Schools and coding clubs want to teach electronics and programming to children of eight and over who can't yet solder or handle loose components. They need an Arduino robotics coding kit: circuit parts that a child can pick out, join with wire and run from a program, and small working models.

The written course uses ten resistor values, two capacitors, a diode, two transistors, lamps, a buzzer, and sensors for light, sound, heat, infrared and touch. Its models are a windscreen wiper with an angle scale, a fan that can also spin picture discs, a traffic light, an obstacle ranger and a contact lever.

The kit must work with the Uno R3 board (68.6 x 53.4 mm) and the 0.6 mm solid wire that schools stock. It is used indoors, by many hands, and wiring mistakes are certain. A school must be able to replace one lost or burnt part.

It sells from a school catalogue at a middle price, so cost matters, but not above lasting several classes. The maker moulds small plastic goods. Its presses take nothing over 250 mm across, and it has no gluing line.

| Target | Limit |
|---|---|
| Kits a year | 5,000 |
| Supply | one USB socket, 5 V, 2.5 W |
| Mass without box and books | 600 g at most |
| Circuit parts set out for use | within 230 x 230 mm, 45 mm high |
| Wires at one terminal | two, without a tool |
| Force to lift out a circuit part | 15 N at most |
| Wiper | 150 degrees in 0.5 s; unharmed when held |
| Stalled fan's push at its rim | 0.5 N at most |
| Force to work the contact lever | 0.7 N at most |
| Safety | EN 71-1 and EN 62115, eight and over |

---

**What the socket and the child allow**

USB gives 5 V and 0.5 A. The controller takes 0.05 A, a small servo about 0.4 A running and a small fan motor 0.05 A. One drive at a time fits; both together reach the limit with nothing left for lamps. The lessons therefore run one drive at a time. The mechanical loads come from hands: wires pulled out, blocks lifted, a wiper held while it drives.

**Blocks on a tray**

A breadboard with loose components is cheapest, but leads bend and small parts vanish. One large printed board keeps everything together, but a burnt resistor then costs the whole board. I put the components in blocks of their own and peg the blocks into a tray. The heat sensor has one too, like the light sensor's: a bare thermistor would have no terminals and would still be a loose part. Its tip stands 1 mm out of the cap, where a finger warms it.

Small blocks are 26.5 mm square. Rows are 40 mm apart, which leaves 13.5 mm between them for wires. The same pitch across seven columns would need about 274 mm, over both the space allowed and the press limit. Columns are therefore 28 mm apart, and the tray comes to 202 mm square with 132 peg holes. Wide and large blocks use pegs 40 mm apart on the same holes. A space at the left stays vacant, and takes the traffic light, motor block or servo foot in turn.

**A peg that holds and lets go**

A solid peg with interference in a rigid hole depends on hundredths of a millimetre. I split each peg into two prongs, 3.9 mm across in a 3.8 mm ring, with a 4.1 mm bead that catches below it. A long ramp behind the bead should let a peg go at about 3 N, so a block needs 12 N. Bases and tray are polycarbonate: the prongs must flex many times, and clear bases show the circuit. The three-colour lamp hangs under its board and shines through the base's front wall.

**Two wires in one terminal**

Screw terminals need a tool, and a header socket takes one wire per way. I use a sprung phosphor bronze clip, 0.3 mm thick, slit so that each of two wires has its own pair of fingers. The throat is 0.1 mm wide, so a 0.6 mm wire moves each finger 0.25 mm. At a stiffness of about 4.7 N/mm that is 1.2 N. With friction of 0.25, a wire pulls out at 2 x 1.2 x 0.25 = 0.6 N, far below what lifts the block.

**Closing the blocks without glue**

ABS caps snap into the bases with two hooks. A hook is 1 mm thick, catches 5.8 mm below the seam and bends about 0.5 mm going in: strain 1.5 x 1 x 0.5 / 5.8² = 2.2%, acceptable for ABS bent briefly. Ribs in base and cap hold the 1.6 mm board. On the wired blocks a key enters a notch in the board, so the cap can't close half a turn out and mislead the child about polarity.

**The wiper and the foot that resists it**

A geared motor with a crank would sweep, but couldn't point at an angle on a scale. A 9 g hobby servo does both. Moving about 2.5 g at 56 mm up to speed in 0.02 s takes roughly 0.005 N m; the servo gives 0.065 lasting and 0.2 stalled.

The stall sizes the foot. A blade held at its middle pushes 200 / 56 = 3.6 N, 34.6 mm above the tray: 124 N mm of tipping. Held at its inner end, it gives about 250 N mm. A narrow foot with ordinary 3 N pegs 8 mm apart would resist only about 85 N mm. A steeper bead, about 9 N each, would give about 250 N mm, but the foot would then need 36 N to lift. The foot is therefore a plate 52 mm square, with ordinary pegs 40 mm apart both ways, as on the motor block, and skids 5 mm outside them. It resists 2 x 3 x (5 + 45) = 300 N mm and lifts with 12 N. The servo stands between two plain walls, which take its twist, and one ear is screwed down.

The ABS wiper's arm and large bow are 4 mm deep, and its blade 2 mm. At 3 mm, one fillet might see 38 MPa when the blade is held at its inner end, against a yield near 40; at 4 mm it sees 38 x 3 / 4 = 29 MPa. The arm passes 3 mm above the tallest lamp on the tray.

**A fan in a block**

The motor block has 23 mm of height inside. The common 130-size motor is about 25 mm long; a flat 300-size motor needs 14.8 mm with its tabs. It hangs from the cap on two M2 screws and drives directly through an acetal coupling. A split spigot lets a hand swap the propeller for the disc carrier. The polypropylene propeller has a 90 mm ring round its blade tips, so fingers that come from the side meet a smooth rim. Stalled, it pushes 2.6 N mm / 45 mm = 0.06 N.

**Traffic light, face and lever**

The traffic light is a two-part ABS mast on a wide block, 110.5 mm high from its peg tips. Four wires run down its hollow post to a plug.

The ranger snaps into a moulded face. Its two pegs taper 1 in 6, like the tray's holes, and wedge there.

The lever uses a 12 mm tactile switch with 0.3 mm of travel. A paddle fixed to the stem would tilt it, so the paddle turns on a steel pin 10 mm behind the stem. Its tip is 51 mm from the pin: 2.6 x 10 / 51 = 0.51 N closes the switch after 1.5 mm.

**Making 5,000 kits**

A kit holds 25 small bases and 68 clips, so 125,000 and 340,000 a year. Bases, caps and the other plastic pieces are injection moulded, with drafted walls mostly 1.5 mm thick and slides for windows and hooks. Clips are stamped. Boards are FR4. Discs, crossroads and cars are die cut; the dial is laser cut with engraved ticks. The controller, servo, motor, ranger, switch, lamps and sockets are bought.

**Wires and mistakes**

The controller's resettable fuse guards the computer. A held servo draws about 1.1 A through the 0.7 ohm of fuse and cable, and trips it. A starting servo peaks at the same 1.1 A, but only for hundredths of a second; the rail dips to about 4.2 V. The motor is switched by the power transistor's block, which has its own 0.25 A fuse and a clamp diode. Pulling the USB cable stops everything. The model shows no guard for a lamp joined straight to 5 V or a shorted controller pin; series resistors for both must be sized.

**Assembly and repair**

Clips and lamps are soldered first; each board is laid in its base and the cap snapped on. The motor is screwed under its cap before the base closes. The mast's plug passes down through the plinth before the post snaps in, and a loop in its wires leaves room to reach the header. A school replaces a whole block; servo, wiper and propeller come off separately. The wiper needs about 17 N, more than the foot's pegs hold, so the other hand holds the servo.

**Check against the brief**

- Supply: met when running, 0.45 A or 2.25 W with the wiper. Missed for an instant at each servo start or reversal, and when the wiper is held, until the fuse trips. The servo must plug into a block of its own, with a capacitor for starts and a limiter that passes at most 0.5 - 0.05 = 0.45 A and cuts out long stalls. Both are still to be sized, and the capacitor checked for room in a small block.
- Mass: about 560 g estimated, without a USB cable or the servo's block; to be weighed.
- Space: met, 202 x 202 mm of 230 x 230, and 38.6 mm of 45 to the lamp tops.
- Two wires: met at the 68 clips and the motor's sockets, and at the touch pad and lever, where one strip would take a single wire per way and a second strip beside it takes the other. Missed at the ranger, servo plug and controller, which take one per way; branches are made at a block. Will the buyer accept branching at a block for the bought Uno and ranger?
- Lifting force: about 12 N estimated, for the servo foot too; to be tested.
- Wiper: 150 degrees takes 0.23 s at 660 degrees a second, against 0.5 s; met.
- Held wiper: to be tested. Held at the blade's inner end, it tips the foot with about 250 N mm, where the pegs hold 300, and one fillet may see 29 MPa against a yield near 40. How hot the servo gets before its block's limiter cuts out must be worked out.
- Fan: met, 0.06 N of 0.5 N.
- Lever: met at the paddle's end, 0.51 N of 0.7 N; missed nearer than 2.6 x 10 / 0.7 = 37 mm to the pin, so the buyer must say whether pressing the last 14 mm is enough. Its lesson begins by lifting out the heat sensor's block, which covers two of the lever's holes, and pegging the lever in there with its paddle over the tray's front edge, since loose on a table it tips.
- Press limit and no glue: met, the widest moulding is the tray, 202 mm of 250, and pieces are snapped, pressed, screwed or soldered.
- Uno board: met, 68.6 x 53.4 mm in a case 73 x 58 mm inside.
- Several classes' use: not shown; the wear of pegs, clips and spigot must be tested.
- Safety standards: to be tested. Needle probes would need a warning and could still stab, so the kit has none: two lengths of hook-up wire from the hanks do their work, and the cut ends keep the warning. Fingers from above can reach the fan's blades, and a held fan's 0.27 A may not trip its 0.25 A fuse: a guard and the motor's heat are still to be settled.
- Cost: not costed; moulds, bought parts and labour must be priced before release.

The model below doesn't have the servo's block yet, and that holds up its release.

design.py (build123d, millimetres) builds the pieces and their assembly, and ends with product, the parts list, where each made piece names the folder of its shop programs. Its other words: bodies: what moves as one, the first standing still; joins: how the copies of a body hold; joints: a tree, each at 0 in the pose drawn; holds_by: the pair that keeps a setting, or hand, or load; stops: copies that meet at the end of a range; followers: pushed along until they touch; cables: drawn only; order: each copy with the way it comes from, and how far; show: about six seconds of the product at work; beside: lies by the product; yearly: how many are made in a year; spec: the ratings, loads, sizes and flows of such a product; drives: what moves each axis; tools: tool points with their payload. Part 1 of 3:

FILE: design.py
"""Modular Arduino electronics and coding kit: a tray of plug-in circuit blocks, a servo with a wiper, a fan, a traffic
light, a ranging face, a contact lever, a cased controller, and the cards and wire of its lessons."""

import math
from collections import Counter, namedtuple

from build123d import *


# ---------------------------------------------------------------- mouldings in general
WALL = 1.5
DRAFT = 1
RIB_DRAFT = 0.5
PRESS = 0.1  # interference of pegs, spigots and seats
PLAY, LATCH_PLAY = 0.1, 0.25
LEAD_IN = 0.4
SEAT = 3  # the length without draft of a hole that grips
BOARD_T = 1.6

# ---------------------------------------------------------------- tray
TRAY, TRAY_H, TRAY_WALL, TRAY_R = 202, 10, 2, 4
PEG_PITCH, BLOCK_PITCH = 20, 28
COLUMNS, ROWS = 7, 5
DIODE_ROW = 1  # the only row with seven small blocks; the others begin with a wide place
TRAY_MOUTH, TRAY_HOLE, TRAY_RING = 4.2, 3.8, 2.4  # each hole narrows to a ring that grips the peg near its tip
TRAY_CATCH, TRAY_RELIEF = 2.8, 4.4  # the ring ends at this depth, and the hole widens for the peg's beads
SLEEVE, SLEEVE_H = 6.6, 4  # under each hole
TRAY_RIB = 1.3

# ---------------------------------------------------------------- blocks; heights count from the pegs' tips
SMALL, LONG = 26.5, 46.5
SMALL_SIZE, WIDE_SIZE, LARGE_SIZE = (SMALL, SMALL), (LONG, SMALL), (LONG, LONG)
BLOCK_R, EDGE_R = 2, 0.8
PEG_MARGIN = (SMALL - PEG_PITCH) / 2
PEG_PIN, PEG_NOSE, PEG_SHOULDER = 4, 0.9, 5
PEG_SLOT, PEG_FLATS = 1.8, 2.8  # two sprung prongs
BEAD_D, BEAD_W, BEAD_NOSE = 4.1, 1.6, 0.4  # a bead on each prong catches under the tray's ring
BEAD_RAMP = 0.7  # the length of the bead's back: a peg pulls out with about 3 N
NARROW_PEGS = (PEG_PITCH / 2, (BLOCK_PITCH - PEG_PITCH) / 2)  # the four holes between two places of the tray
FLOOR, SEAM, TOP = 6, 17, 27
BOARD_Z = 14.4  # underside of a block's board
BOARD_TOP = BOARD_Z + BOARD_T
BOARD_MARGIN, BOARD_R = 1.75, 1
RIB_T, RIB_OUT, RIB_X = 1.2, 1.8, {SMALL: 9.8, LONG: 12}  # ribs that hold the board, clear of its solder joints
HOOK_W, HOOK_T, HOOK_GAP = 4.5, 1, 0.25
HOOK_DROP, BARB, BARB_H = 5.8, 0.65, 1.8  # from the seam to the catch; the barb's reach and height
WINDOW_W, WINDOW_H = 5.1, 2.4
NOTCH_W, NOTCH_DEEP = 5.6, 1.85  # in the board, for a hook to pass
KEY_NOTCH = 2  # in the board's front edge, for a fifth rib: a cap that is half a turn out does not shut
WIRE_HOLE, WIRE_FUNNEL, WIRE_PITCH = 1.1, 1.7, 2.4

# Terminals: x, y and the turn of the clip
PAIR = [(-8, 0, 0), (8, 0, 0)]
TRIPLE = [(-8, 0, 0), (8, 6, 0), (8, -6, 0)]
QUAD = [(x, y, 0) for x in (-8, 8) for y in (-6, 6)]
COLOUR_TERMINALS = [(14.5, y, 90) for y in (6, 0, -6)]
RGB_TERMINALS = [(-14.5, 0, 0), *COLOUR_TERMINALS]
TRAFFIC_TERMINALS = [(-5, 0, 0), *COLOUR_TERMINALS]
BAR_XS = [8 * k for k in range(-2, 3)]
BAR_TERMINALS = [(0, -16, 90), *[(x, 9, 0) for x in BAR_XS]]

# Contact clip for 0.6 wire
CLIP_T, CLIP_R, CLIP_W, CLIP_FLAT = 0.3, 0.6, 4.4, 1
CLIP_BEND, CLIP_LEAF, CLIP_FLARE, CLIP_LIP = 100, 5.9, 40, 1.2
CLIP_SLIT, CLIP_SLIT_FROM = 0.4, 1  # the slit begins this far up the leaf
TAIL_W, TAIL_LEG, TAIL_HOLE = 0.8, 1.9, 1.3
TAIL_ROOT, TAIL_R = 2.3, 0.9  # the tails bend along the strip's grain, so more gently
TAIL_PITCH = 2 * (TAIL_ROOT + TAIL_R) + CLIP_T

# Lamps and sensors in the blocks
LED_D, LED_H, LED_FLANGE, LED_FLANGE_H = 5, 8.6, 5.8, 1
LED_HOLE = 5.2
LEAD, LEAD_PITCH, LEAD_HOLE, LEAD_BELOW = 0.5, 2.54, 0.9, 3
LAMP_AT = (0, 7.8)
SPACER_D, SPACER_BORE, LONG_SPACER, SHORT_SPACER = 6, 3.2, 8, 6  # M3 nylon sleeves, on which the lamps, the light sensor and the thermistor stand
BAR_LAMPS = [(x, 18) for x in BAR_XS]
LDR_D, LDR_T = 5, 2
NTC_D, NTC_H = 4, 4  # its tip stands 1 out of the cap
RGB_AT, RGB_PITCH = (0, 1), 2  # the three-colour lamp hangs under its board and looks out through the base's front wall
SOUND_AT = (0, 5.5)
MIC_D, MIC_H, BUZZER_D, BUZZER_H, BUZZER_PITCH = 9.7, 4.5, 9, 5.5, 4
SLOT_W, SLOT_L, SLOT_PITCH, SLOT_Y = 1, 5, 2.4, 7.5
IR_D, IR_L, IR_FLANGE, IR_HOLE, IR_Z = 3, 5.2, 3.8, 3.2, 21.5
IR_LEGS = [(-4, -3.5), (4, -3.5)]
LAMP_REACH = 2.7  # from bent legs to the flange

# Socket strips, 2.54 pitch
STRIP_PITCH, STRIP_W, STRIP_H, STRIP_MOUTH, STRIP_DEEP, STRIP_HOLE = 2.54, 2.5, 8.5, 0.9, 6.5, 1

# ---------------------------------------------------------------- touch module
TOUCH_SIZE, TOUCH_Z = (26, 32), 12.4
TOUCH_SCREWS = [(-9.6, 12.8), (9.6, 12.8)]
TOUCH_SOCKETS = [(0, 13), (0, 13 - STRIP_PITCH)]  # two strips, so that each way takes two wires
TOUCH_PAD, TOUCH_PAD_Y = (20, 21.5), -2.5
SCREW_BOSS, SCREW_PILOT, SCREW_HOLE, PILOT_DEEP = 4.8, 1.85, 2.4, 5.4  # for 2.2 tapping screws

# ---------------------------------------------------------------- motor block and propeller
MOTOR_TOP, MOTOR_Y = 32, 9
MOTOR_FACE = MOTOR_TOP - WALL
MOTOR_D, MOTOR_L, MOTOR_END, MOTOR_TABS, MOTOR_TAB_X = 24.4, 12.3, 2.5, 2.5, 8  # can motor of size 300
MOTOR_BOSS, MOTOR_BOSS_H, MOTOR_SHAFT, MOTOR_SHAFT_L = 6, 1.2, 2, 8
KNURL_L, KNURL_TEETH = 4.5, 16  # straight, on the shaft's end; its crests cut into the coupling
MOTOR_SCREWS, MOTOR_THREAD, MOTOR_SCREW_HOLE = (-8.5, 8.5), 2, 2.3
RECESS_W, RECESS_BACK, RECESS_Z, RECESS_FLOOR = 30, -15, 25, 3
SOCKET_RIM, SOCKET_RIM_H = 6, 0.5
SOCKET, SOCKET_H, SOCKET_TAG, SOCKET_BARB = 5, 13, 2.5, 0.5
SOCKETS = [(-5, -18.6), (5, -18.6)]
COUPLING_D, COUPLING_Z, COUPLING_H = 6, 33, 7
COUPLING_BORE = MOTOR_FACE + MOTOR_SHAFT_L - COUPLING_Z  # the shaft's end is its stop
SPIGOT_D, SPIGOT_H, SPIGOT_FLATS, SPIGOT_SLOT = 4, 6, 3, 1.5  # split, so that a hand pulls the propeller off with about 2 N
SPIGOT_TUBE, SPIGOT_SOCKET, SPIGOT_EASE = 6.4, 6.5, 4  # the socket is eased over this depth, and grips beyond it
PROP_Z = COUPLING_Z + COUPLING_H
PROP_D, PROP_H, PROP_RING, PROP_WALL = 90, 9, 1.2, 1.2
HUB_D, HUB_H, HUB_DOME = 15, 9.5, 4
BLADES, BLADE_ROOT, BLADE_TIP, BLADE_RISE = 3, 9, 19, 7.2
BLADE_LOW = (PROP_H - BLADE_RISE - PROP_WALL) / 2
PROP_TURN = 99

# ---------------------------------------------------------------- traffic light; its lamps face +x
MAST_X = -15
PLINTH, PLINTH_TOP, PLINTH_DRAFT, PLINTH_STEP = 12, 44, 3, 13
POST, POST_WALL, POST_FOOT = 6, 1.2, 38
LEG_T, LEG_W, LEG_BARB, LEG_CATCH, LEG_WAY = 1, 1.9, 0.55, 33.5, 4.4  # barbed legs that catch under the plinth's floor
HEAD_W, HEAD_HALF, HEAD_FROM, HEAD_TO, HEAD_ARCH = 17, 6, 68, 108, 2.5
SIGNALS = [100, 88, 76]  # red, amber, green
VISOR_D, VISOR_T, VISOR_L = 9, 1.1, 4
MAST_SCREWS, MAST_SCREW_SEAT = [(0, 82), (0, 94)], 4.2  # from behind, their heads flush
MAST_SPIGOT, MAST_SPIGOT_HOLE, MAST_BOSS, MAST_COUNTERBORE = 3.8, 4, 7, 4.6
LAMP_STRIP_W, LAMP_STRIP_FROM, LAMP_STRIP_TO, LAMP_STRIP_Z = 12, 70, 105.5, -2.6
STRIP_WIRES = [(x, 71.7) for x in (-3, -1, 1, 3)]
HEADER_AT, HEADER_SIZE, HEADER_H = (3, 7), (2.9, 6), 4.25  # JST SH, four ways at 1 pitch, entered from above
MAST_PLUG, MAST_PLUG_NOSE, MAST_PLUG_TOP, MAST_PLUG_IN = (2.8, 5), (1.9, 5), 6.3, 3  # it passes down through the plinth

# ---------------------------------------------------------------- servo (9 g class), its foot and the wiper
SERVO_L, SERVO_W, SERVO_EARS, SERVO_EAR_T, SERVO_EAR_PITCH = 22.6, 12, 32, 2, 27.8
SERVO_EAR_TOP, SERVO_SHOULDER, SERVO_TOWER, SERVO_TIP = 18, 22.4, 26.8, 30
SERVO_TOWER_D, SERVO_LOBE_D, SERVO_LOBE_X = 11.6, 5.6, -6.4
SERVO_MID = SERVO_W / 2 - SERVO_L / 2
SERVO_LEAD_Z = 4
SPLINE_D, SPLINE_ROOT, SPLINE_TEETH = 4.8, 4.4, 21
FOOT_L, FOOT_FLOOR, FOOT_TOP = 27, 8, 22.5
FOOT_CHANNEL = SERVO_W + 3 * PLAY

FOOT_PLATE, SKID_L, SKID_PITCH = 52, 40, 2 * (PEG_PITCH + 5)  # a skid under each edge of the plate; they seat on the tray 5 outside the pegs
SERVO_X = 11.3  # the output's axis, from the middle of the foot
EAR_AT = (SERVO_X + SERVO_MID - SERVO_EAR_PITCH / 2, 0)  # this ear is screwed to a pillar in the channel
EAR_Z, PILLAR_CORE = FOOT_FLOOR + SERVO_EAR_TOP - SERVO_EAR_T, 2.4
WIPER_T, WIPER_HUB, WIPER_SOCKET, WIPER_CROWN = 2, 7.6, 2.6, 1.6
WIPER_DEEP, WIPER_BLEND = 4, 0.9  # arm and large bow are deeper underneath, to bear the stalled servo
SPLINE_PLAY, CRUSH_RIBS, CRUSH_ANGLE = 0.04, 3, 7  # three of the socket's teeth are thin ribs whose edges crush, so the wiper goes on and off with about 17 N
WIPER_TURN = 7  # parked, the blade's inner tip points at the dial's end tick
WIPER_MID, BLADE_HALF, BLADE_W, BOW_W, LARGE_BOW_W = -56, 29, 2.4, 1.6, 2.4
BLADE_ARC = [(-BLADE_HALF, 3.5), (0, 6), (BLADE_HALF, 3.5)]  # three points of each arc, x from the blade's middle
SMALL_BOW = [(BLADE_HALF - 0.2, 4), (20, 11), (11, 6)]
LARGE_BOW_RISE = 7.5  # half an ellipse, from the top of one small bow to the other
ARM_OUTER = [(2, 2), (-7, 13), (-22, 21.5), (-39, 25), (WIPER_MID, 25.5)]
ARM_CLAW = [(WIPER_MID - 3, 23), (WIPER_MID - 5, 18.2), (WIPER_MID + 5, 18.2)]
ARM_INNER = [(WIPER_MID + 5, 21.5), (-39, 21), (-25, 16.5), (-14, 8.5), (-2.5, -2.5)]

# ---------------------------------------------------------------- face stand and ranger; drawn lying, face up
FACE_BOTTOM, FACE_TOP, FACE_H, FACE_ARCH, FACE_R_LOW, FACE_R_HIGH = 63, 53, 51, 2.5, 8, 12
FACE_APEX, FACE_DOME, FACE_T, FACE_EDGE = 5.5, 185, 1.8, 1  # the front is part of a sphere
FACE_PEGS, FACE_PEG_ROOT, FACE_GUSSET = 2 * PEG_PITCH, 2, 9  # a gusset runs up the back from each peg
FACE_PEG_D, FACE_PEG_TIP = 4.5, 1  # a peg's root and the radius at its tip; the root stays 1.8 above the tray, so the taper always seats
FACE_PEG_CORE = 1.5  # the pegs are cored from their tips
EYE_PITCH, EYE_Y = 26, 35
EYE_HOLE, EYE_COLLAR, EYE_COLLAR_TOP = 16.6, 19, 7.6
FACE_POST, FACE_POSTS, FACE_ROOT = 2.4, (19.4, 8.3), 3  # posts that stop the ranger's board
MOUTH_HALF, MOUTH_TIP, MOUTH_UPPER, MOUTH_LOWER = 11, 17, 14, 8.5
RANGER_SIZE, CAN_D, CAN_L, CAN_BORE = (45, 20), 16, 12, 13
RANGER_Z = BOARD_T + LATCH_PLAY - HOOK_DROP
RANGER_PINS_Y = -8.5  # the row of four holes in the module's lower edge

# ---------------------------------------------------------------- contact lever; heights count from the board's top
LEVER_SIZE, LEVER_HOLE, LEVER_HOLE_X, LEVER_SOCKET_XS = (40, 18), 3, 4, (14, 14 + STRIP_PITCH)
SWITCH_X, SWITCH, SWITCH_H, SWITCH_LEGS = -11.5, 12, 3.5, (12.5, 5)
SWITCH_HOLE = 1.2
STEM_D, STEM_FROM, STEM_RIM, STEM_SQUARE, STEM_TOP = 6.8, 2.7, 4.3, 3.8, 7.3
STEM_NECK, STEM_HEAD_FROM = 3, 5.5
SWITCH_TRAVEL = 0.3
PADDLE_T, PADDLE_HEAD, PADDLE_TAIL_W, PADDLE_RAMP, PADDLE_DROP, PADDLE_REACH = 1.6, 15, 12.5, 7, 2.6, 41
PADDLE_EYE = 6
HINGE_X, HINGE_Z, HINGE_PIN, HINGE_PIN_L, HINGE_KNURL = 10, 4, 2, 8, 3  # the paddle's pivot, from the switch's middle
HINGE_POST, HINGE_POST_HOLE = 4.2, 4.4  # it rises from the foot through the board, and its top stops the paddle when that is lifted
CHEEK_Y, CHEEK_NOSE, KNUCKLE = 2.9, 3, 4.4  # two cheeks under the paddle turn on the pin and bear on the stem's rim
PADDLE_SWING, PADDLE_LIFT = round(math.degrees(math.atan(SWITCH_TRAVEL / HINGE_X)), 1), 6.5
LEVER_FOOT, LEVER_Z = (36, 14), 9.5  # its top, from the pegs' tips

# ---------------------------------------------------------------- controller; x and y count from the Uno board's corner
UNO_L, UNO_W, UNO_EDGE, UNO_TOP = 68.6, 53.4, 66, 6
UNO_OUTLINE = [(0, 0), (UNO_EDGE, 0), (UNO_EDGE, 2.5), (UNO_L, 5.1), (UNO_L, 37.9), (UNO_EDGE, 40.4), (UNO_EDGE, 51.8), (64.5, UNO_W), (0, UNO_W)]
UNO_HOLES, UNO_HOLE = [(14, 2.5), (15.2, 50.8), (66, 7.6), (66, 35.6)], 3.2
UNO_STRIPS = [(30.2, 50.8, 10), (54.6, 50.8, 8), (36.8, 2.5, 8), (57.2, 2.5, 6)]  # middle and number of ways
USB_AT, USB_SIZE, USB_H = (1.9, 38.1), (16.2, 12), 10.9  # USB type B
JACK_AT, JACK_SIZE, JACK_H = (4.7, 7.6), (13, 9), 10.9  # barrel jack 5.5 / 2.1
CHIP_AT, CHIP_SIZE = (46.3, 16.4), (35.6, 10)  # DIP-28 in its socket
ICSP = [(64.9, 27.9, 2, 3), (20.5, 45.5, 3, 2)]  # middle, pins along x and y
RESET_AT, RESET_H = (6.3, 49.5), 3.5
# Size, height and middle of USB bridge, regulator, comparator, diode and power switch
SMALL_CHIPS = [((5, 5), 1, (20.9, 34.8)), ((3.5, 6.5), 1.7, (7.5, 17.5)), ((3, 3), 1, (20, 17.5)), ((4.3, 2.7), 2, (21.5, 2.4)), ((3, 1.6), 1.1, (12.5, 28))]
CRYSTAL_AT, FUSE_AT, CAPACITORS_AT = (18.8, 26), (4.2, 26), [(18.3, 9), (25.2, 9)]
CHIP_PARTS_AT = [(28, 34.5), (28, 36.8), (28, 42), (59, 37), (26.5, 29), (26.5, 31), (21, 40), (18, 40), (13, 21), (13, 18)]
CASE_AT, CASE_SIZE, CASE_R = (34.1, 26.7), (76, 61), 3
CASE_SEAM, CASE_TOP, CASE_HOOD, CASE_HOOD_TO = 9.5, 14.5, 18.8, 13.2
CASE_BEVEL = 1.5
CASE_HOOK_XS = (-8, 24)  # from the case's middle
CASE_POST, CASE_POST_CORE, CASE_PIN = 5, 2, 2.7
LID_NOTCH = UNO_TOP + USB_H + 3 * PLAY
BUTTON_D, BUTTON_PROUD = 3.6, 0.8
BUTTON_FOOT, BUTTON_FOOT_T, BUTTON_LIFT = 6, 1.2, 0.6  # it rests on the reset switch, captive under its sleeve

# ---------------------------------------------------------------- discs, cards and wire
CARD_T, DIAL_T = 0.5, 1
CARRIER_D, CARRIER_T, CARRIER_RIM, CARRIER_RIM_H, CARRIER_PIN_H = 95, 1.5, 3, 0.8, 8.5
PICTURE_D, DISC_D = 88, 76
CARRIER_PIN, DISC_HOLE = (7, 5.8), (7.4, 6.1)  # across the round, and across the flats that turn the card
ROAD_W, ROAD_FROM, ROAD_TO, CROSS_W, CROSS_L = 19, -108, 38, 24, 58
SIGN_X, SIGN_W, SIGN_L, SIGN_NECK = 24.5, 5, 10, 3
DIAL_R, DIAL_FOOT, DIAL_CORNER, DIAL_PLAY = 26, 9, 2, 0.3
DIAL_TICKS, DIAL_TICK_FROM, DIAL_TICK_TO, TICK_W, TICK_DEEP = 11, 12, 24.5, 0.15, 0.3
CAR_W, CAR_L, CAR_R, MIRROR_Y = 15, 32, 4, 6
WINDER_L, WINDER_W, WINDER_NOTCH, WINDER_WEB = 33, 24, 16.4, 26
WIRE_D, HANK_T = 1.2, 3  # 0.6 copper in PVC
RED_TURNS, BLACK_TURNS, GREEN_TURNS = 5, 3, 13
COIL_D, COIL_TURNS, BARE_WIRE = 20, 5, 0.6

# ---------------------------------------------------------------- where each item lies on the table
TRAFFIC_AT = Location((175, 8, 0), -114)
FAN_AT = Location((234, 248, 0), -31)
SERVO_AT = Location((-140, 163, 0), -13)
FACE_AT = Location((48, -213, 0), 6)
LEVER_AT = Location((-143, 58, 0), 52)
CONTROLLER_AT = Location((156, -155, 0), -29) * Pos(-CASE_AT[0], -CASE_AT[1])
SPIRAL_AT = Location((328, -110, 0))
SECTOR_AT = Location((297, -93, CARD_T))
CARRIER_AT = Location((266, -78, 2 * CARD_T))
ROAD_AT = Location((262, 2, 0), 40)
DIAL_AT = Location((266, -171, 0), 13)
CARS_AT = [Location((326, -24, 0), -2), Location((349, -19, 0), -3)]
WINDERS_AT = [Location((-70, -154, HANK_T), -53), Location((-38, -146, HANK_T), -53)]
COIL_AT = Location((-102, -162, 0))
SERVO_PLUG_AT = Location((70, 110, 0))


# ================================================================ features that many pieces share
def level(start, end):
    """The sketch plane at height start that looks toward height end, and the sign of its y."""
    way = 1 if end > start else -1
    return Plane((0, 0, start), x_dir=(1, 0, 0), z_dir=(0, 0, way)), way


def pad(size, start, end, radius=0, taper=0, at=((0, 0),), mode=Mode.ADD):
    """Rectangles at height start, extruded to height end, narrowing by taper."""
    plane, way = level(start, end)
    with BuildSketch(plane) as outline:
        with Locations(*[(x, way * y) for x, y in at]):
            if radius:
                RectangleRounded(*size, radius)
            else:
                Rectangle(*size)
    return extrude(outline.sketch, abs(end - start), taper=taper, mode=mode)


def rod(diameter, start, end, taper=0, at=((0, 0),), mode=Mode.ADD):
    """Circles at height start, extruded to height end, narrowing by taper."""
    plane, way = level(start, end)
    with BuildSketch(plane) as outline:
        with Locations(*[(x, way * y) for x, y in at]):
            Circle(diameter / 2)
    return extrude(outline.sketch, abs(end - start), taper=taper, mode=mode)


def lead_in(diameter, height, way, at=((0, 0),)):
    """A chamfer on the mouth of holes that run from this height up (way 1) or down (-1)."""
    rod(diameter + 2 * LEAD_IN, height, height + way * LEAD_IN, 45, at, Mode.SUBTRACT)


def widened(size, length, taper=DRAFT):
    """What a size grows to over a drafted length."""
    return size + 2 * length * math.tan(math.radians(taper))


def slope(wide, narrow, length):
    """The draft that takes one size to the other."""
    return math.degrees(math.atan((wide - narrow) / 2 / length))


def toothed(crest, root, teeth, height):
    """The outline of a spline or knurl."""
    with BuildSketch(Plane.XY.offset(height)) as outline:
        Polygon(*[Vector((crest, root)[k % 2] / 2, 0).rotate(Axis.Z, k * 180 / teeth) for k in range(2 * teeth)], align=None)
    return outline.sketch


def inset(size, by):
    return size[0] - 2 * by, size[1] - 2 * by


def corners(x, y):
    return [(i * x, j * y) for i in (-1, 1) for j in (-1, 1)]


def row(count, pitch):
    return [(k - (count - 1) / 2) * pitch for k in range(count)]


def pairs(places, pitch):
    """Two points for each place, along its own y."""
    return [(x + s * math.sin(math.radians(turn)), y - s * math.cos(math.radians(turn))) for x, y, turn in places for s in row(2, pitch)]


def legs(places, pitch=LEAD_PITCH):
    """Two points along x for each place."""
    return [(x + s, y) for x, y in places for s in row(2, pitch)]


def peg_slot():
    return pad((PEG_SHOULDER + 1, PEG_SLOT), 0, FLOOR, taper=DRAFT, mode=Mode.SUBTRACT)


def peg():
    """A split peg that stands on its tip. Its shoulder stops on the tray, its prongs press in the ring, and their beads catch under it."""
    pin, catch = TRAY_HOLE + PRESS, PEG_PIN - TRAY_CATCH
    with BuildPart() as body:
        with BuildSketch(Plane.XZ):
            Polygon((0, 0), (BEAD_D / 2 - LEAD_IN, 0), (BEAD_D / 2, BEAD_NOSE), (BEAD_D / 2, catch - BEAD_RAMP), (pin / 2, catch), (0, catch), align=None)
        revolve(axis=Axis.Z)
        pad((BEAD_W, PEG_SHOULDER), 0, catch, mode=Mode.INTERSECT)
        rod(PEG_SHOULDER, FLOOR, PEG_PIN, DRAFT)
        rod(pin, PEG_PIN, PEG_NOSE)
        rod(pin, PEG_NOSE, 0, 10)
        peg_slot()
        pad((1, pin), 0, PEG_PIN, taper=DRAFT, at=legs([(0, 0)], PEG_FLATS + 1), mode=Mode.SUBTRACT)
    return body.part


def pegs(at):
    """Split pegs under a floor."""
    prongs = peg()
    add([Pos(*place) * prongs for place in at])


def room(size, seam, end, radius=BLOCK_R, at=((0, 0),), mode=Mode.SUBTRACT):
    """The hollow of a shell, from its open side at the seam."""
    return pad(inset(size, WALL), seam, end, max(radius - WALL, 0.8), DRAFT, at, mode)


def hook(height):
    """A snap hook. The seam is z = 0 and the wall's inside x = 0; it hangs from a ceiling at this height."""
    face, back = -HOOK_GAP, -HOOK_GAP - HOOK_T
    catch, tip, lean = -HOOK_DROP, -HOOK_DROP - BARB_H, math.tan(math.radians(RIB_DRAFT))
    with BuildPart() as arm:
        with BuildSketch(Plane.XZ):
            Polygon((back, tip), (face, tip), (face + BARB, catch - 0.4), (face + BARB, catch), (face, catch), (face, 0), (WALL / 2, 0),
                    (WALL / 2, height), (back - lean * (height - tip), height), align=None)
        extrude(amount=HOOK_W, both=True)
        pad((4 * WALL, HOOK_W), height, tip, taper=RIB_DRAFT, mode=Mode.INTERSECT)
    return arm.part


def window():
    """The window that a hook catches in."""
    with BuildPart() as opening:
        with BuildSketch(Plane.YZ.offset(2 * WALL)):
            with Locations((0, LATCH_PLAY - HOOK_DROP - WINDOW_H / 2)):
                Rectangle(WINDOW_W, WINDOW_H)
        extrude(amount=-2 * WALL - 0.5)
    return opening.part


def block_hooks(size):
    return [Rot(0, 0, turn) * Pos(size[0] / 2 - WALL, 0, SEAM) for turn in (0, 180)]


def board_ribs(size, out):
    """The middles of the four ribs, on the front and back walls, that hold a board."""
    return corners(RIB_X[size[0]], size[1] / 2 - WALL - out)


# ================================================================ tray
def tray_place(column, row_number):
    return row(COLUMNS, BLOCK_PITCH)[column], row(ROWS, 2 * PEG_PITCH)[row_number]


def tray_holes():
    holes = set()
    for r in range(ROWS):
        for c in range(COLUMNS):
            x, y = tray_place(c, r)
            for dx, dy in corners(PEG_PITCH / 2, PEG_PITCH / 2):
                if c > 1 or r == DIODE_ROW or (c, dx > 0) in ((0, False), (1, True)):
                    holes.add((x + dx, y + dy))
                if c == 0 and r != DIODE_ROW and dx > 0:
                    holes.add((x + dx + PEG_PITCH, y + dy))
    return sorted(holes)


def tray_room(mode=Mode.SUBTRACT):
    return pad(inset((TRAY, TRAY), TRAY_WALL), 0, TRAY_H - TRAY_WALL, TRAY_R - TRAY_WALL, DRAFT, mode=mode)


def tray_mouths(mode=Mode.SUBTRACT):
    return rod(TRAY_MOUTH, TRAY_H, TRAY_H - TRAY_RING, slope(TRAY_MOUTH, TRAY_HOLE, TRAY_RING), tray_holes(), mode)


def make_tray():
    ceiling, holes = TRAY_H - TRAY_WALL, tray_holes()
    with BuildPart() as tray:
        pad((TRAY, TRAY), 0, TRAY_H, TRAY_R, DRAFT)
        fillet(tray.edges().group_by(Axis.Z)[-1], 1)
        tray_room()
        for size in ((TRAY - TRAY_WALL, TRAY_RIB), (TRAY_RIB, TRAY - TRAY_WALL)):
            pad(size, ceiling, 0, taper=RIB_DRAFT)
        rod(SLEEVE, ceiling, ceiling - SLEEVE_H, DRAFT, holes)
        rod(TRAY_HOLE, TRAY_H, TRAY_H - TRAY_CATCH, at=holes, mode=Mode.SUBTRACT)
        rod(TRAY_RELIEF, ceiling - SLEEVE_H, TRAY_H - TRAY_CATCH, DRAFT, holes, Mode.SUBTRACT)
        tray_mouths()
    return tray.part


# ================================================================ bases and caps
def base(size):
    with BuildPart() as shell:
        pad(size, SEAM, FLOOR, BLOCK_R, DRAFT)
        fillet(shell.edges().group_by(Axis.Z)[0], 0.5)
        room(size, SEAM, FLOOR + WALL)
        pad((RIB_T, RIB_OUT + 1), FLOOR + WALL, BOARD_Z, taper=RIB_DRAFT, at=board_ribs(size, (RIB_OUT - 1) / 2))
        pegs(corners(size[0] / 2 - PEG_MARGIN, size[1] / 2 - PEG_MARGIN))
        with Locations(*block_hooks(size)):
            add(window(), mode=Mode.SUBTRACT)
    return shell.part


def make_small_base():
    return base(SMALL_SIZE)


def make_wide_base():
    return base(WIDE_SIZE)


def make_large_base():
    return base(LARGE_SIZE)


def wire_holes(terminals, top):
    """Two funnelled holes over each clip."""
    holes = pairs(terminals, WIRE_PITCH)
    rod(WIRE_HOLE, top, top - WALL, at=holes, mode=Mode.SUBTRACT)
    rod(WIRE_FUNNEL, top, top - (WIRE_FUNNEL - WIRE_HOLE) / 2, 45, holes, Mode.SUBTRACT)


def cap(size, terminals, top=TOP):
    """A cap with its two hooks, and four ribs that centre it in the base and hold the board down."""
    with BuildPart() as shell:
        pad(size, SEAM, top, BLOCK_R, DRAFT)
        fillet(shell.edges().group_by(Axis.Z)[-1], EDGE_R)
        room(size, SEAM, top - WALL)
        pad((RIB_T, RIB_OUT + 1), top - WALL, SEAM, taper=RIB_DRAFT, at=board_ribs(size, (RIB_OUT - 1) / 2))
        pad((RIB_T - 0.3, RIB_OUT - 0.3), SEAM, BOARD_TOP + PLAY, at=board_ribs(size, RIB_OUT / 2))
        with Locations(*block_hooks(size)):
            add(hook(top - WALL - SEAM))
        if terminals:
            wire_holes(terminals, top)
            front = WALL - size[1] / 2
            pad((RIB_T, RIB_OUT + 1), top - WALL, SEAM, taper=RIB_DRAFT, at=[(0, front + (RIB_OUT - 1) / 2)])  # the key
            pad((RIB_T - 0.3, RIB_OUT - 0.3), SEAM, BOARD_Z + LATCH_PLAY, at=[(0, front + RIB_OUT / 2)])
    return shell.part


def make_plain_cap():
    return cap(SMALL_SIZE, PAIR)


def make_transistor_cap():
    return cap(SMALL_SIZE, TRIPLE)


def make_rgb_cap():
    return cap(WIDE_SIZE, RGB_TERMINALS)


def make_lamp_cap():
    with BuildPart() as shell:
        add(cap(SMALL_SIZE, PAIR))
        rod(LED_HOLE, TOP, TOP - WALL, at=[LAMP_AT], mode=Mode.SUBTRACT)
    return shell.part


def make_sound_cap():
    with BuildPart() as shell:
        add(cap(SMALL_SIZE, PAIR))
        with BuildSketch(Plane.XY.offset(TOP)):
            with Locations(*[(x, SLOT_Y) for x in row(3, SLOT_PITCH)]):
                SlotOverall(SLOT_L, SLOT_W, rotation=90)
        extrude(amount=-WALL, mode=Mode.SUBTRACT)
    return shell.part


def infrared_pins(reach, mode=Mode.SUBTRACT):
    """The two holes in the infrared cap's front wall, from this far out."""
    with BuildSketch(Plane.XZ.offset(reach)) as eyes:
        with Locations(*[(x, IR_Z) for x, _ in IR_LEGS]):
            Circle(IR_HOLE / 2)
    return extrude(eyes.sketch, SMALL / 2 - WALL - 0.2 - reach, mode=mode)


def make_infrared_cap():
    with BuildPart() as shell:
        add(cap(SMALL_SIZE, QUAD))
        infrared_pins(SMALL / 2)
    return shell.part


def make_bar_cap():
    with BuildPart() as shell:
        add(cap(LARGE_SIZE, BAR_TERMINALS))
        rod(LED_HOLE, TOP, TOP - WALL, at=BAR_LAMPS, mode=Mode.SUBTRACT)
    return shell.part


# ================================================================ what the blocks hold
def make_contact_clip():
    """Two sprung leaves, each slit into two fingers, and two solder tails; it stands on z = 0.
    The throat is 0.1 wide, so a 0.6 wire spreads its pair of fingers, and each presses on it with about 1 N."""
    mid = CLIP_R + CLIP_T / 2
    slit_z = CLIP_R + CLIP_T + CLIP_SLIT_FROM
    with BuildPart() as clip:
        with BuildSketch(Plane.XZ):
            with BuildLine():
                flat = Line((0, CLIP_T / 2), (CLIP_FLAT / 2, CLIP_T / 2))
                knee = JernArc(flat @ 1, flat % 1, mid, CLIP_BEND)
                leaf = PolarLine(knee @ 1, CLIP_LEAF, CLIP_BEND)
                throat = JernArc(leaf @ 1, leaf % 1, mid, -CLIP_FLARE)
                PolarLine(throat @ 1, CLIP_LIP, CLIP_BEND - CLIP_FLARE)
            trace(line_width=CLIP_T)
            mirror(about=Plane.YZ)
        extrude(amount=CLIP_W / 2, both=True)
        pad((CLIP_W, CLIP_SLIT), slit_z, 2 * CLIP_LEAF, mode=Mode.SUBTRACT)
        with BuildSketch(Plane.YZ):
            with BuildLine():
                flat = Line((0, CLIP_T / 2), (TAIL_ROOT, CLIP_T / 2))
                knee = JernArc(flat @ 1, flat % 1, TAIL_R + CLIP_T / 2, -90)
                PolarLine(knee @ 1, TAIL_LEG, -90)
            trace(line_width=CLIP_T)
            mirror(about=Plane.YZ)
        extrude(amount=TAIL_W / 2, both=True)
    return clip.part


def block_board(size, terminals, leads=()):
    outline = inset(size, BOARD_MARGIN)
    with BuildPart() as board:
        with BuildSketch() as shape:
            Rectangle(*outline)
            with Locations((-outline[0] / 2, 0), (outline[0] / 2, 0)):
                Rectangle(2 * NOTCH_DEEP, NOTCH_W, mode=Mode.SUBTRACT)
            fillet(shape.vertices().filter_by(lambda v: abs(v.Y) > NOTCH_W or abs(v.X) < outline[0] / 2 - PLAY), BOARD_R)
            with Locations((0, -outline[1] / 2)):
                SlotOverall(2 * NOTCH_DEEP, KEY_NOTCH, rotation=90, mode=Mode.SUBTRACT)
        extrude(amount=BOARD_T)
        rod(TAIL_HOLE, 0, BOARD_T, at=pairs(terminals, TAIL_PITCH), mode=Mode.SUBTRACT)
        if leads:
            rod(LEAD_HOLE, 0, BOARD_T, at=leads, mode=Mode.SUBTRACT)
    return board.part


def make_plain_board():
    return block_board(SMALL_SIZE, PAIR)


def make_lamp_board():
    return block_board(SMALL_SIZE, PAIR, legs([LAMP_AT]))


def make_microphone_board():
    return block_board(SMALL_SIZE, PAIR, legs([SOUND_AT]))


def make_buzzer_board():
    return block_board(SMALL_SIZE, PAIR, legs([SOUND_AT], BUZZER_PITCH))


def make_infrared_board():
    return block_board(SMALL_SIZE, QUAD, legs(IR_LEGS))


def make_transistor_board():
    return block_board(SMALL_SIZE, TRIPLE)


def rgb_legs():
    return [(RGB_AT[0] + x, RGB_AT[1]) for x in row(4, RGB_PITCH)]


def make_rgb_board():
    return block_board(WIDE_SIZE, RGB_TERMINALS, rgb_legs())


def make_bar_board():
    return block_board(LARGE_SIZE, BAR_TERMINALS, legs(BAR_LAMPS))


def make_traffic_board():
    return block_board(WIDE_SIZE, TRAFFIC_TERMINALS)


def leads(top, pitch=LEAD_PITCH):
    """The two leads of a part; the board's top is z = 0."""
    rod(LEAD, -LEAD_BELOW, top, at=legs([(0, 0)], pitch))


def lamp(stand):
    with BuildPart() as led:
        rod(LED_FLANGE, stand, stand + LED_FLANGE_H)
        rod(LED_D, stand, stand + LED_H)
        fillet(led.edges().group_by(Axis.Z)[-1], LED_D / 2 - 0.3)
        leads(stand)
    return led.part


def make_block_lamp():
    return lamp(LONG_SPACER)


def make_bar_lamp():
    return lamp(SHORT_SPACER)


def make_signal_lamp():
    return lamp(0)


def make_rgb_lamp():
    """A 5 mm lamp on four bent legs; it lies against the board's underside and looks along -y."""
    axis, flange = -BOARD_T - LED_FLANGE / 2, LED_FLANGE - 2 * LEAD
    with BuildPart() as led:
        for diameter, length in ((LED_FLANGE, LED_FLANGE_H), (LED_D, LED_H)):
            with BuildSketch(Plane.XZ.offset(LAMP_REACH)):
                with Locations((0, axis)):
                    Circle(diameter / 2)
            extrude(amount=length)
        fillet(led.edges().group_by(Axis.Y)[0], LED_D / 2 - 0.3)
        with BuildSketch(Plane.XY.offset(axis)):
            for root, foot in zip(row(4, flange / 4), row(4, RGB_PITCH)):
                SlotArc(Edge.make_line((root, -LAMP_REACH), (foot, 0)), LEAD + PLAY)
        extrude(amount=LEAD / 2, both=True)
        rod(LEAD, axis, LEAD_BELOW - BOARD_T, at=[(x, 0) for x in row(4, RGB_PITCH)])
    return led.part


def spacer(length):
    with BuildPart() as sleeve:
        rod(SPACER_D, 0, length)
        rod(SPACER_BORE, 0, length, mode=Mode.SUBTRACT)
    return sleeve.part


def make_long_spacer():
    return spacer(LONG_SPACER)


def make_short_spacer():
    return spacer(SHORT_SPACER)


def make_light_sensor():
    with BuildPart() as cell:
        rod(LDR_D, LONG_SPACER, LONG_SPACER + LDR_T)
        fillet(cell.edges().group_by(Axis.Z)[-1], 0.4)
        leads(LONG_SPACER)
    return cell.part


def make_thermistor():
    """A coated drop on two leads; a finger on the cap touches its tip."""
    with BuildPart() as drop:
        rod(NTC_D, LONG_SPACER, LONG_SPACER + NTC_H)
        fillet(drop.edges().group_by(Axis.Z)[-1], NTC_D / 2 - 0.3)
        leads(LONG_SPACER)
    return drop.part


def sounder(diameter, height, pitch):
    with BuildPart() as can:
        rod(diameter, 0, height)
        fillet(can.edges().group_by(Axis.Z)[-1], 0.4)
        rod(2, height, height - 0.5, mode=Mode.SUBTRACT)
        leads(0, pitch)
    return can.part


def make_microphone():
    return sounder(MIC_D, MIC_H, LEAD_PITCH)


def make_buzzer():
    return sounder(BUZZER_D, BUZZER_H, BUZZER_PITCH)


def make_infrared_diode():
    """A 3 mm diode on bent legs; it looks along -y."""
    height = IR_Z - BOARD_TOP
    with BuildPart() as diode:
        for diameter, length in ((IR_FLANGE, LED_FLANGE_H), (IR_D, IR_L)):
            with BuildSketch(Plane.XZ.offset(LAMP_REACH)):
                with Locations((0, height)):
                    Circle(diameter / 2)
            extrude(amount=length)
        fillet(diode.edges().group_by(Axis.Y)[0], IR_D / 2 - 0.2)
        leads(height)
        pad((LEAD, LAMP_REACH + LEAD), height - LEAD / 2, height + LEAD / 2, at=legs([(0, -LAMP_REACH / 2)]))
    return diode.part


def socket_strip(ways, at, base_z):
    """A socket strip along x, 2.54 pitch, for 0.64 square pins or 0.6 wire."""
    top = base_z + STRIP_H
    pad((ways * STRIP_PITCH, STRIP_W), base_z, top, at=[at])
    mouths = [(at[0] + x, at[1]) for x in row(ways, STRIP_PITCH)]
    pad((STRIP_MOUTH, STRIP_MOUTH), top, top - STRIP_DEEP, at=mouths, mode=Mode.SUBTRACT)
    pad((1.5 * STRIP_MOUTH, 1.5 * STRIP_MOUTH), top, top - STRIP_MOUTH / 4, taper=45, at=mouths, mode=Mode.SUBTRACT)


def soldered_strip(ways):
    with BuildPart() as strip:
        socket_strip(ways, (0, 0), 0)
        pad((0.6, 0.25), 0, -LEAD_BELOW, at=[(x, 0) for x in row(ways, STRIP_PITCH)])
    return strip.part


def make_socket_strip():
    return soldered_strip(3)


def make_ranger_socket():
    return soldered_strip(4)


# ================================================================ touch module
def make_touch_foot():
    with BuildPart() as foot:
        pad(TOUCH_SIZE, TOUCH_Z, FLOOR, BLOCK_R, DRAFT)
        room(TOUCH_SIZE, TOUCH_Z, FLOOR + WALL)
        rod(SCREW_BOSS, FLOOR + WALL, TOUCH_Z, RIB_DRAFT, TOUCH_SCREWS)
        rod(SCREW_PILOT, TOUCH_Z, TOUCH_Z - PILOT_DEEP, at=TOUCH_SCREWS, mode=Mode.SUBTRACT)
        pegs(corners(PEG_PITCH / 2, PEG_PITCH / 2))
    return foot.part


def make_touch_board():
    with BuildPart() as board:
        pad(TOUCH_SIZE, 0, BOARD_T, BOARD_R)
        rod(SCREW_HOLE, 0, BOARD_T, at=TOUCH_SCREWS, mode=Mode.SUBTRACT)
        rod(STRIP_HOLE, 0, BOARD_T, at=[(mid + x, y) for mid, y in TOUCH_SOCKETS for x in row(3, STRIP_PITCH)], mode=Mode.SUBTRACT)
    return board.part


def pan_screw(thread, length, head, height, point=0):
    with BuildPart() as screw:
        rod(head, 0, height)
        fillet(screw.edges().group_by(Axis.Z)[-1], height / 2)
        for size in ((head / 2, 0.5), (0.5, head / 2)):
            pad(size, height, height / 3, mode=Mode.SUBTRACT)
        rod(thread, 0, point - length)
        if point:
            rod(thread, point - length, -length, 27)
    return screw.part


def make_tapping_screw():
    return pan_screw(2.2, 6.5, 4.2, 1.8, 1.75)


# ================================================================ motor block
def motor_recess(grow, floor, mode):
    """The recess for the sockets in the motor cap's front edge, grown by a wall."""
    depth = LONG / 2
    return pad((RECESS_W + 2 * grow, depth + 2 * grow), MOTOR_TOP, floor, 1 + grow, 2 * DRAFT, [(0, RECESS_BACK - depth / 2)], mode)


def make_motor_cap():
    with BuildPart() as shell:
        add(cap(LARGE_SIZE, [], MOTOR_TOP))
        add(motor_recess(WALL, RECESS_Z - WALL, Mode.PRIVATE) & room(inset(LARGE_SIZE, -WALL / 2), SEAM, MOTOR_FACE, mode=Mode.PRIVATE))
        pad((2 * SOCKETS[1][0] + SOCKET + 2 * WALL, SOCKET + 2 * WALL), RECESS_Z - WALL, RECESS_Z - RECESS_FLOOR, at=[(0, SOCKETS[0][1])])
        motor_recess(0, RECESS_Z, Mode.SUBTRACT)
        pad((SOCKET + 2 * PLAY, SOCKET + 2 * PLAY), RECESS_Z, RECESS_Z - RECESS_FLOOR, at=SOCKETS, mode=Mode.SUBTRACT)
        rod(MOTOR_BOSS + 2 * PLAY, MOTOR_TOP, MOTOR_FACE, at=[(0, MOTOR_Y)], mode=Mode.SUBTRACT)
        rod(MOTOR_SCREW_HOLE, MOTOR_TOP, MOTOR_FACE, at=[(x, MOTOR_Y) for x in MOTOR_SCREWS], mode=Mode.SUBTRACT)
    return shell.part


def make_motor():
    with BuildPart() as motor:
        rod(MOTOR_D, 0, MOTOR_END - MOTOR_L)
        fillet(motor.edges().group_by(Axis.Z)[-1], 0.9)
        rod(MOTOR_D - 1, MOTOR_END - MOTOR_L, -MOTOR_L)
        rod(MOTOR_BOSS, -MOTOR_L - MOTOR_TABS / 2, MOTOR_BOSS_H)
        rod(MOTOR_SHAFT + 0.04, MOTOR_BOSS_H, -MOTOR_L, mode=Mode.SUBTRACT)
        pad((0.4, 2.4), -MOTOR_L, -MOTOR_L - MOTOR_TABS, at=[(-MOTOR_TAB_X, 0), (MOTOR_TAB_X, 0)])
        rod(MOTOR_THREAD, 0, -3, at=[(x, 0) for x in MOTOR_SCREWS], mode=Mode.SUBTRACT)
    return motor.part


def make_motor_shaft():
    with BuildPart() as shaft:
        rod(MOTOR_SHAFT, PLAY - MOTOR_L, MOTOR_SHAFT_L)
        chamfer(shaft.edges().group_by(Axis.Z)[-1], 0.2)
        extrude(toothed(MOTOR_SHAFT + PRESS, MOTOR_SHAFT - PRESS, KNURL_TEETH, MOTOR_SHAFT_L - LEAD_IN), -KNURL_L)
    return shaft.part


def make_motor_screw():
    """It enters the motor by 2.5, of the 3 that the motor's maker allows."""
    return pan_screw(MOTOR_THREAD, 4, 4, 1.6)


def make_motor_capacitor():
    """Its two leads reach the motor's tabs from one side"""
    diameter, length, offset = 2.4, 3.8, 5.5
    reach = MOTOR_TAB_X + 0.2 - LEAD / 2
    with BuildPart() as part:
        with BuildSketch(Plane.YZ):
            with Locations((offset, 0)):
                Circle(diameter / 2)
        extrude(amount=length / 2, both=True)
        pad((2 * reach + LEAD, LEAD), -LEAD / 2, LEAD / 2, at=[(0, offset)])
        pad((LEAD, offset - 1.2), -LEAD / 2, LEAD / 2, at=[(s * reach, (offset + 1.2) / 2) for s in (-1, 1)])
    return part.part


def make_wire_socket():
    """A snap-in spring socket for two wires, with a rim, two sprung barbs and a solder tag; its top is z = 0."""
    catch = -SOCKET_RIM_H - RECESS_FLOOR - LATCH_PLAY
    with BuildPart() as body:
        pad((SOCKET_RIM, SOCKET_RIM), 0, -SOCKET_RIM_H)
        chamfer(body.edges().group_by(Axis.Z)[-1], 0.2)
        pad((SOCKET, SOCKET), 0, -SOCKET_H)
        pad((SOCKET + 2 * SOCKET_BARB, SOCKET / 2), catch, catch - 5 * SOCKET_BARB, taper=12)
        rod(WIRE_HOLE, 0, -STRIP_DEEP, at=legs([(0, 0)], WIRE_PITCH), mode=Mode.SUBTRACT)
        pad((2, 0.4), -SOCKET_H, -SOCKET_H - SOCKET_TAG)
    return body.part


def flatted(diameter, across, height=0):
    """A round with two flats, which carry the torque."""
    with BuildSketch(Plane.XY.offset(height)) as outline:
        Circle(diameter / 2)
        Rectangle(across, 2 * diameter, mode=Mode.INTERSECT)
    return outline.sketch


def spigot_socket():
    """The socket by which the propeller or the disc carrier sits on the coupling."""
    across = SPIGOT_FLATS + 2 * PLAY
    with BuildPart() as socket:
        extrude(flatted(SPIGOT_D, across), SPIGOT_SOCKET)
        extrude(flatted(widened(SPIGOT_D, SPIGOT_EASE, 2 * DRAFT), widened(across, SPIGOT_EASE, 2 * DRAFT)), SPIGOT_EASE, taper=2 * DRAFT)
    return socket.part


def make_coupling():
    with BuildPart() as coupling:
        rod(COUPLING_D, COUPLING_H, 0, DRAFT)
        extrude(flatted(SPIGOT_D + PRESS, SPIGOT_FLATS, COUPLING_H), SPIGOT_H)
        chamfer(coupling.edges().group_by(Axis.Z)[-1], 0.3)
        pad((SPIGOT_D, SPIGOT_SLOT), COUPLING_H + SPIGOT_H, COUPLING_H, taper=DRAFT, mode=Mode.SUBTRACT)
        rod(MOTOR_SHAFT, 0, COUPLING_BORE, mode=Mode.SUBTRACT)
        lead_in(MOTOR_SHAFT, 0, 1)
    return coupling.part


def dome(diameter, height, rise, mode=Mode.ADD):
    """A drafted cylinder with an elliptic top."""
    neck = diameter / 2 - height * math.tan(math.radians(DRAFT))
    with BuildSketch(Plane.XZ) as half:
        Polygon((0, 0), (diameter / 2, 0), (neck, height), (0, height), align=None)
        with BuildLine():
            EllipticalCenterArc((0, height), neck, rise, start_angle=0, arc_size=90)
            Polyline((0, height + rise), (0, height), (neck, height))
        make_face()
    return revolve(half.sketch, Axis.Z, mode=mode)


def hub_room(mode=Mode.SUBTRACT):
    return dome(HUB_D - 2 * PROP_WALL, HUB_H, HUB_DOME - PROP_WALL, mode)


def blade_stations():
    """Distance from the axis and chord of a blade's two end sections."""
    return (HUB_D / 4, BLADE_ROOT), (PROP_D / 2, BLADE_TIP)


def under_blade():
    """The room under a blade, which the core fills; it leans on the cavity at 5 degrees."""
    lean, high = math.tan(math.radians(5)), BLADE_LOW + BLADE_RISE
    with BuildPart() as wedge:
        for x, chord in blade_stations():
            with BuildSketch(Plane.YZ.offset(x)):
                Polygon((-chord / 2 - BLADE_LOW * lean, 0), (chord / 2 + high * lean, 0), (chord / 2, high), (-chord / 2, BLADE_LOW), align=None)
        loft(ruled=True)
    return wedge.part

def make_propeller():
    low, high = BLADE_LOW, BLADE_LOW + BLADE_RISE
    with BuildPart() as blade:
        for x, chord in blade_stations():
            with BuildSketch(Plane.YZ.offset(x)):
                Polygon((-chord / 2, low), (chord / 2, high), (chord / 2, high + PROP_WALL), (-chord / 2, low + PROP_WALL), align=None)
        loft(ruled=True)
        rod(PROP_D - PROP_RING, 0, PROP_H, mode=Mode.INTERSECT)
    with BuildPart() as relief:  # under a blade the ring's draft runs the other way
        add(under_blade())
        rod(widened(PROP_D - 2 * PROP_RING, PROP_H + 1), 0, PROP_H, DRAFT, mode=Mode.INTERSECT)
    with BuildPart() as propeller:
        rod(PROP_D, 0, PROP_H, DRAFT)
        rod(PROP_D - 2 * PROP_RING, PROP_H, 0, DRAFT, mode=Mode.SUBTRACT)
        with PolarLocations(0, BLADES):
            add(relief.part, mode=Mode.SUBTRACT)
            add(blade.part)
        dome(HUB_D, HUB_H, HUB_DOME)
        hub_room()
        rod(widened(SPIGOT_TUBE, HUB_H + HUB_DOME), HUB_H + HUB_DOME - PROP_WALL, 0, DRAFT)
        add(spigot_socket(), mode=Mode.SUBTRACT)
        rod(SPIGOT_FLATS, SPIGOT_SOCKET, HUB_H + HUB_DOME - 1.5 * PROP_WALL, DRAFT, mode=Mode.SUBTRACT)
    return propeller.part


def make_disc_carrier():
    pin, across = CARRIER_PIN
    with BuildPart() as carrier:
        rod(CARRIER_D, 0, CARRIER_T + CARRIER_RIM_H, 3 * DRAFT)
        rod(CARRIER_D - 2 * CARRIER_RIM, CARRIER_T + CARRIER_RIM_H, CARRIER_T, 3 * DRAFT, mode=Mode.SUBTRACT)
        rod(pin, CARRIER_T, CARRIER_PIN_H, DRAFT)
        fillet(carrier.edges().group_by(Axis.Z)[-1], 1.5)
        pad((widened(2, CARRIER_PIN_H - CARRIER_T), pin), CARRIER_PIN_H, CARRIER_T, taper=DRAFT, at=legs([(0, 0)], across + 2), mode=Mode.SUBTRACT)
        add(spigot_socket(), mode=Mode.SUBTRACT)
    return carrier.part


# ================================================================ traffic light
def plinth_room(mode=Mode.SUBTRACT):
    inner = PLINTH - 2 * WALL
    return pad((inner, inner), TOP - WALL, LEG_CATCH, 0.5, PLINTH_DRAFT, [(MAST_X, 0)], mode)


def make_traffic_cap():
    at, grip = [(MAST_X, 0)], POST - PRESS
    mouth = widened(grip, PLINTH_TOP - POST_FOOT - SEAT)
    with BuildPart() as shell:
        add(cap(WIDE_SIZE, TRAFFIC_TERMINALS))
        pad((PLINTH_STEP, PLINTH_STEP), TOP, TOP + 1, 1, PLINTH_DRAFT, at)
        pad((PLINTH, PLINTH), TOP, PLINTH_TOP, 1.5, PLINTH_DRAFT, at)
        fillet(shell.edges().group_by(Axis.Z)[-1], 0.5)
        plinth_room()
        pad((mouth, mouth), PLINTH_TOP, POST_FOOT + SEAT, taper=DRAFT, at=at, mode=Mode.SUBTRACT)
        pad((grip, grip), POST_FOOT + SEAT, POST_FOOT, at=at, mode=Mode.SUBTRACT)
        pad(inset((mouth, mouth), -LEAD_IN), PLINTH_TOP, PLINTH_TOP - 1.5 * LEAD_IN, taper=45, at=at, mode=Mode.SUBTRACT)
        pad((LEG_WAY, grip), POST_FOOT, LEG_CATCH, taper=DRAFT, at=at, mode=Mode.SUBTRACT)
    return shell.part


def head_outline(wall):
    half = HEAD_W / 2 - wall
    with BuildSketch() as outline:
        with BuildLine():
            Polyline((-half, HEAD_TO - wall), (-half, HEAD_FROM + wall), (half, HEAD_FROM + wall), (half, HEAD_TO - wall))
            ThreePointArc((half, HEAD_TO - wall), (0, HEAD_TO + HEAD_ARCH - wall), (-half, HEAD_TO - wall))
        make_face()
        fillet(outline.vertices(), 0.8)
    return outline.sketch


def mast_room():
    """The hollow of a mast half: the head's, and the wires' way down the post."""
    reach = HEAD_FROM + 2 * WALL
    with BuildPart() as hollow:
        extrude(head_outline(WALL), HEAD_HALF - WALL, taper=DRAFT)
        pad((POST - 2 * POST_WALL, reach - POST_FOOT), 0, POST / 2 - POST_WALL, at=[(0, (reach + POST_FOOT) / 2)])
    return hollow.part


def mast_half():
    """Half of head and post, lying on its joint face with the head toward +y."""
    back, catch = POST / 2 - POST_WALL, LEG_CATCH - LATCH_PLAY
    face, tip = back + LEG_T, catch - BARB_H
    with BuildPart() as half:
        extrude(head_outline(0), HEAD_HALF, taper=DRAFT)
        fillet(half.edges().group_by(Axis.Z)[-1], 0.5)
        pad((POST, HEAD_FROM + 1 - POST_FOOT), 0, POST / 2, at=[(0, (HEAD_FROM + 1 + POST_FOOT) / 2)])
        add(mast_room(), mode=Mode.SUBTRACT)
        with BuildSketch():
            Polygon((back, POST_FOOT), (back, tip), (face, tip), (face + LEG_BARB, catch - 0.4), (face + LEG_BARB, catch), (face, catch), (face, POST_FOOT), align=None)
            mirror(about=Plane.YZ)
        extrude(amount=LEG_W)
    return half.part


def make_mast_front():
    lamps, shoulder, tip = [(0, y) for y in SIGNALS], LAMP_STRIP_Z + BOARD_T, LAMP_STRIP_Z + 2 * PLAY
    with BuildPart() as visor:
        rod(VISOR_D, 0, VISOR_L, DRAFT)
        rod(VISOR_D - 2 * VISOR_T, VISOR_L, 0, DRAFT, mode=Mode.SUBTRACT)
        with BuildSketch(Plane.YZ):
            Polygon((-2, 0), (VISOR_D, 0), (VISOR_D, VISOR_L), (2, VISOR_L), (-2, 0.8), align=None)
        extrude(amount=VISOR_D, both=True, mode=Mode.INTERSECT)
    with BuildPart() as front:
        add(mast_half())
        with Locations(*[(0, y, HEAD_HALF) for y in SIGNALS]):
            add(visor.part)
        rod(LED_HOLE, HEAD_HALF, HEAD_HALF - WALL, at=lamps, mode=Mode.SUBTRACT)
        rod(widened(SCREW_BOSS, HEAD_HALF), HEAD_HALF - WALL, shoulder, DRAFT, MAST_SCREWS)
        rod(MAST_SPIGOT, shoulder, tip, at=MAST_SCREWS)
        rod(SCREW_PILOT, tip, HEAD_HALF - WALL, at=MAST_SCREWS, mode=Mode.SUBTRACT)
    return front.part


def counterbores(mode=Mode.SUBTRACT):
    return rod(MAST_COUNTERBORE, HEAD_HALF, MAST_SCREW_SEAT, DRAFT, MAST_SCREWS, mode)


def make_mast_back():
    with BuildPart() as back:
        add(mast_half())
        rod(MAST_BOSS, HEAD_HALF - WALL, -LAMP_STRIP_Z, DRAFT, MAST_SCREWS)
        rod(SCREW_HOLE, HEAD_HALF, -LAMP_STRIP_Z, at=MAST_SCREWS, mode=Mode.SUBTRACT)
        counterbores()
    return back.part


def make_lamp_strip():
    with BuildPart() as board:
        pad((LAMP_STRIP_W, LAMP_STRIP_TO - LAMP_STRIP_FROM), 0, BOARD_T, BOARD_R, at=[(0, (LAMP_STRIP_TO + LAMP_STRIP_FROM) / 2)])
        rod(LEAD_HOLE, 0, BOARD_T, at=legs([(0, y) for y in SIGNALS]) + STRIP_WIRES, mode=Mode.SUBTRACT)
        rod(MAST_SPIGOT_HOLE, 0, BOARD_T, at=MAST_SCREWS, mode=Mode.SUBTRACT)
    return board.part


def make_mast_header():
    with BuildPart() as header:
        pad(HEADER_SIZE, 0, HEADER_H)
        pad(inset(MAST_PLUG_NOSE, PRESS / 4), HEADER_H, HEADER_H - MAST_PLUG_IN, mode=Mode.SUBTRACT)  # it holds the plug by friction
    return header.part


def make_mast_plug():
    with BuildPart() as plug:
        pad(MAST_PLUG, HEADER_H, MAST_PLUG_TOP)
        pad(MAST_PLUG_NOSE, HEADER_H, HEADER_H - MAST_PLUG_IN)
    return plug.part


# ================================================================ servo, foot and wiper
def make_servo_case():
    """The output's axis is z; the case stands on z = 0."""
    mid = [(SERVO_MID, 0)]
    with BuildPart() as case:
        pad((SERVO_L, SERVO_W), 0, SERVO_SHOULDER, 0.6, at=mid)
        for z in (SERVO_LEAD_Z, SERVO_EAR_TOP - SERVO_EAR_T - 0.25):  # seams of floor, middle and lid
            pad((SERVO_L + 1, SERVO_W + 1), z, z + 0.25, at=mid, mode=Mode.SUBTRACT)
            pad(inset((SERVO_L, SERVO_W), 0.25), z, z + 0.25, at=mid)
        with BuildSketch(Plane.XY.offset(SERVO_EAR_TOP)):
            with Locations(*mid):
                RectangleRounded(SERVO_EARS, SERVO_W, 0.6)
            with Locations(*legs(mid, SERVO_EAR_PITCH)):
                Circle(1.1, mode=Mode.SUBTRACT)
            with Locations(*legs(mid, SERVO_EARS)):
                Rectangle(SERVO_EARS - SERVO_EAR_PITCH, 1.2, mode=Mode.SUBTRACT)
        extrude(amount=-SERVO_EAR_T)
        rod(SERVO_TOWER_D, SERVO_SHOULDER, SERVO_TOWER)
        rod(SERVO_LOBE_D, SERVO_SHOULDER, SERVO_TOWER, at=[(SERVO_LOBE_X, 0)])
        rod(SPLINE_D + 2 * PLAY, SERVO_TOWER, SERVO_SHOULDER, mode=Mode.SUBTRACT)
    return case.part
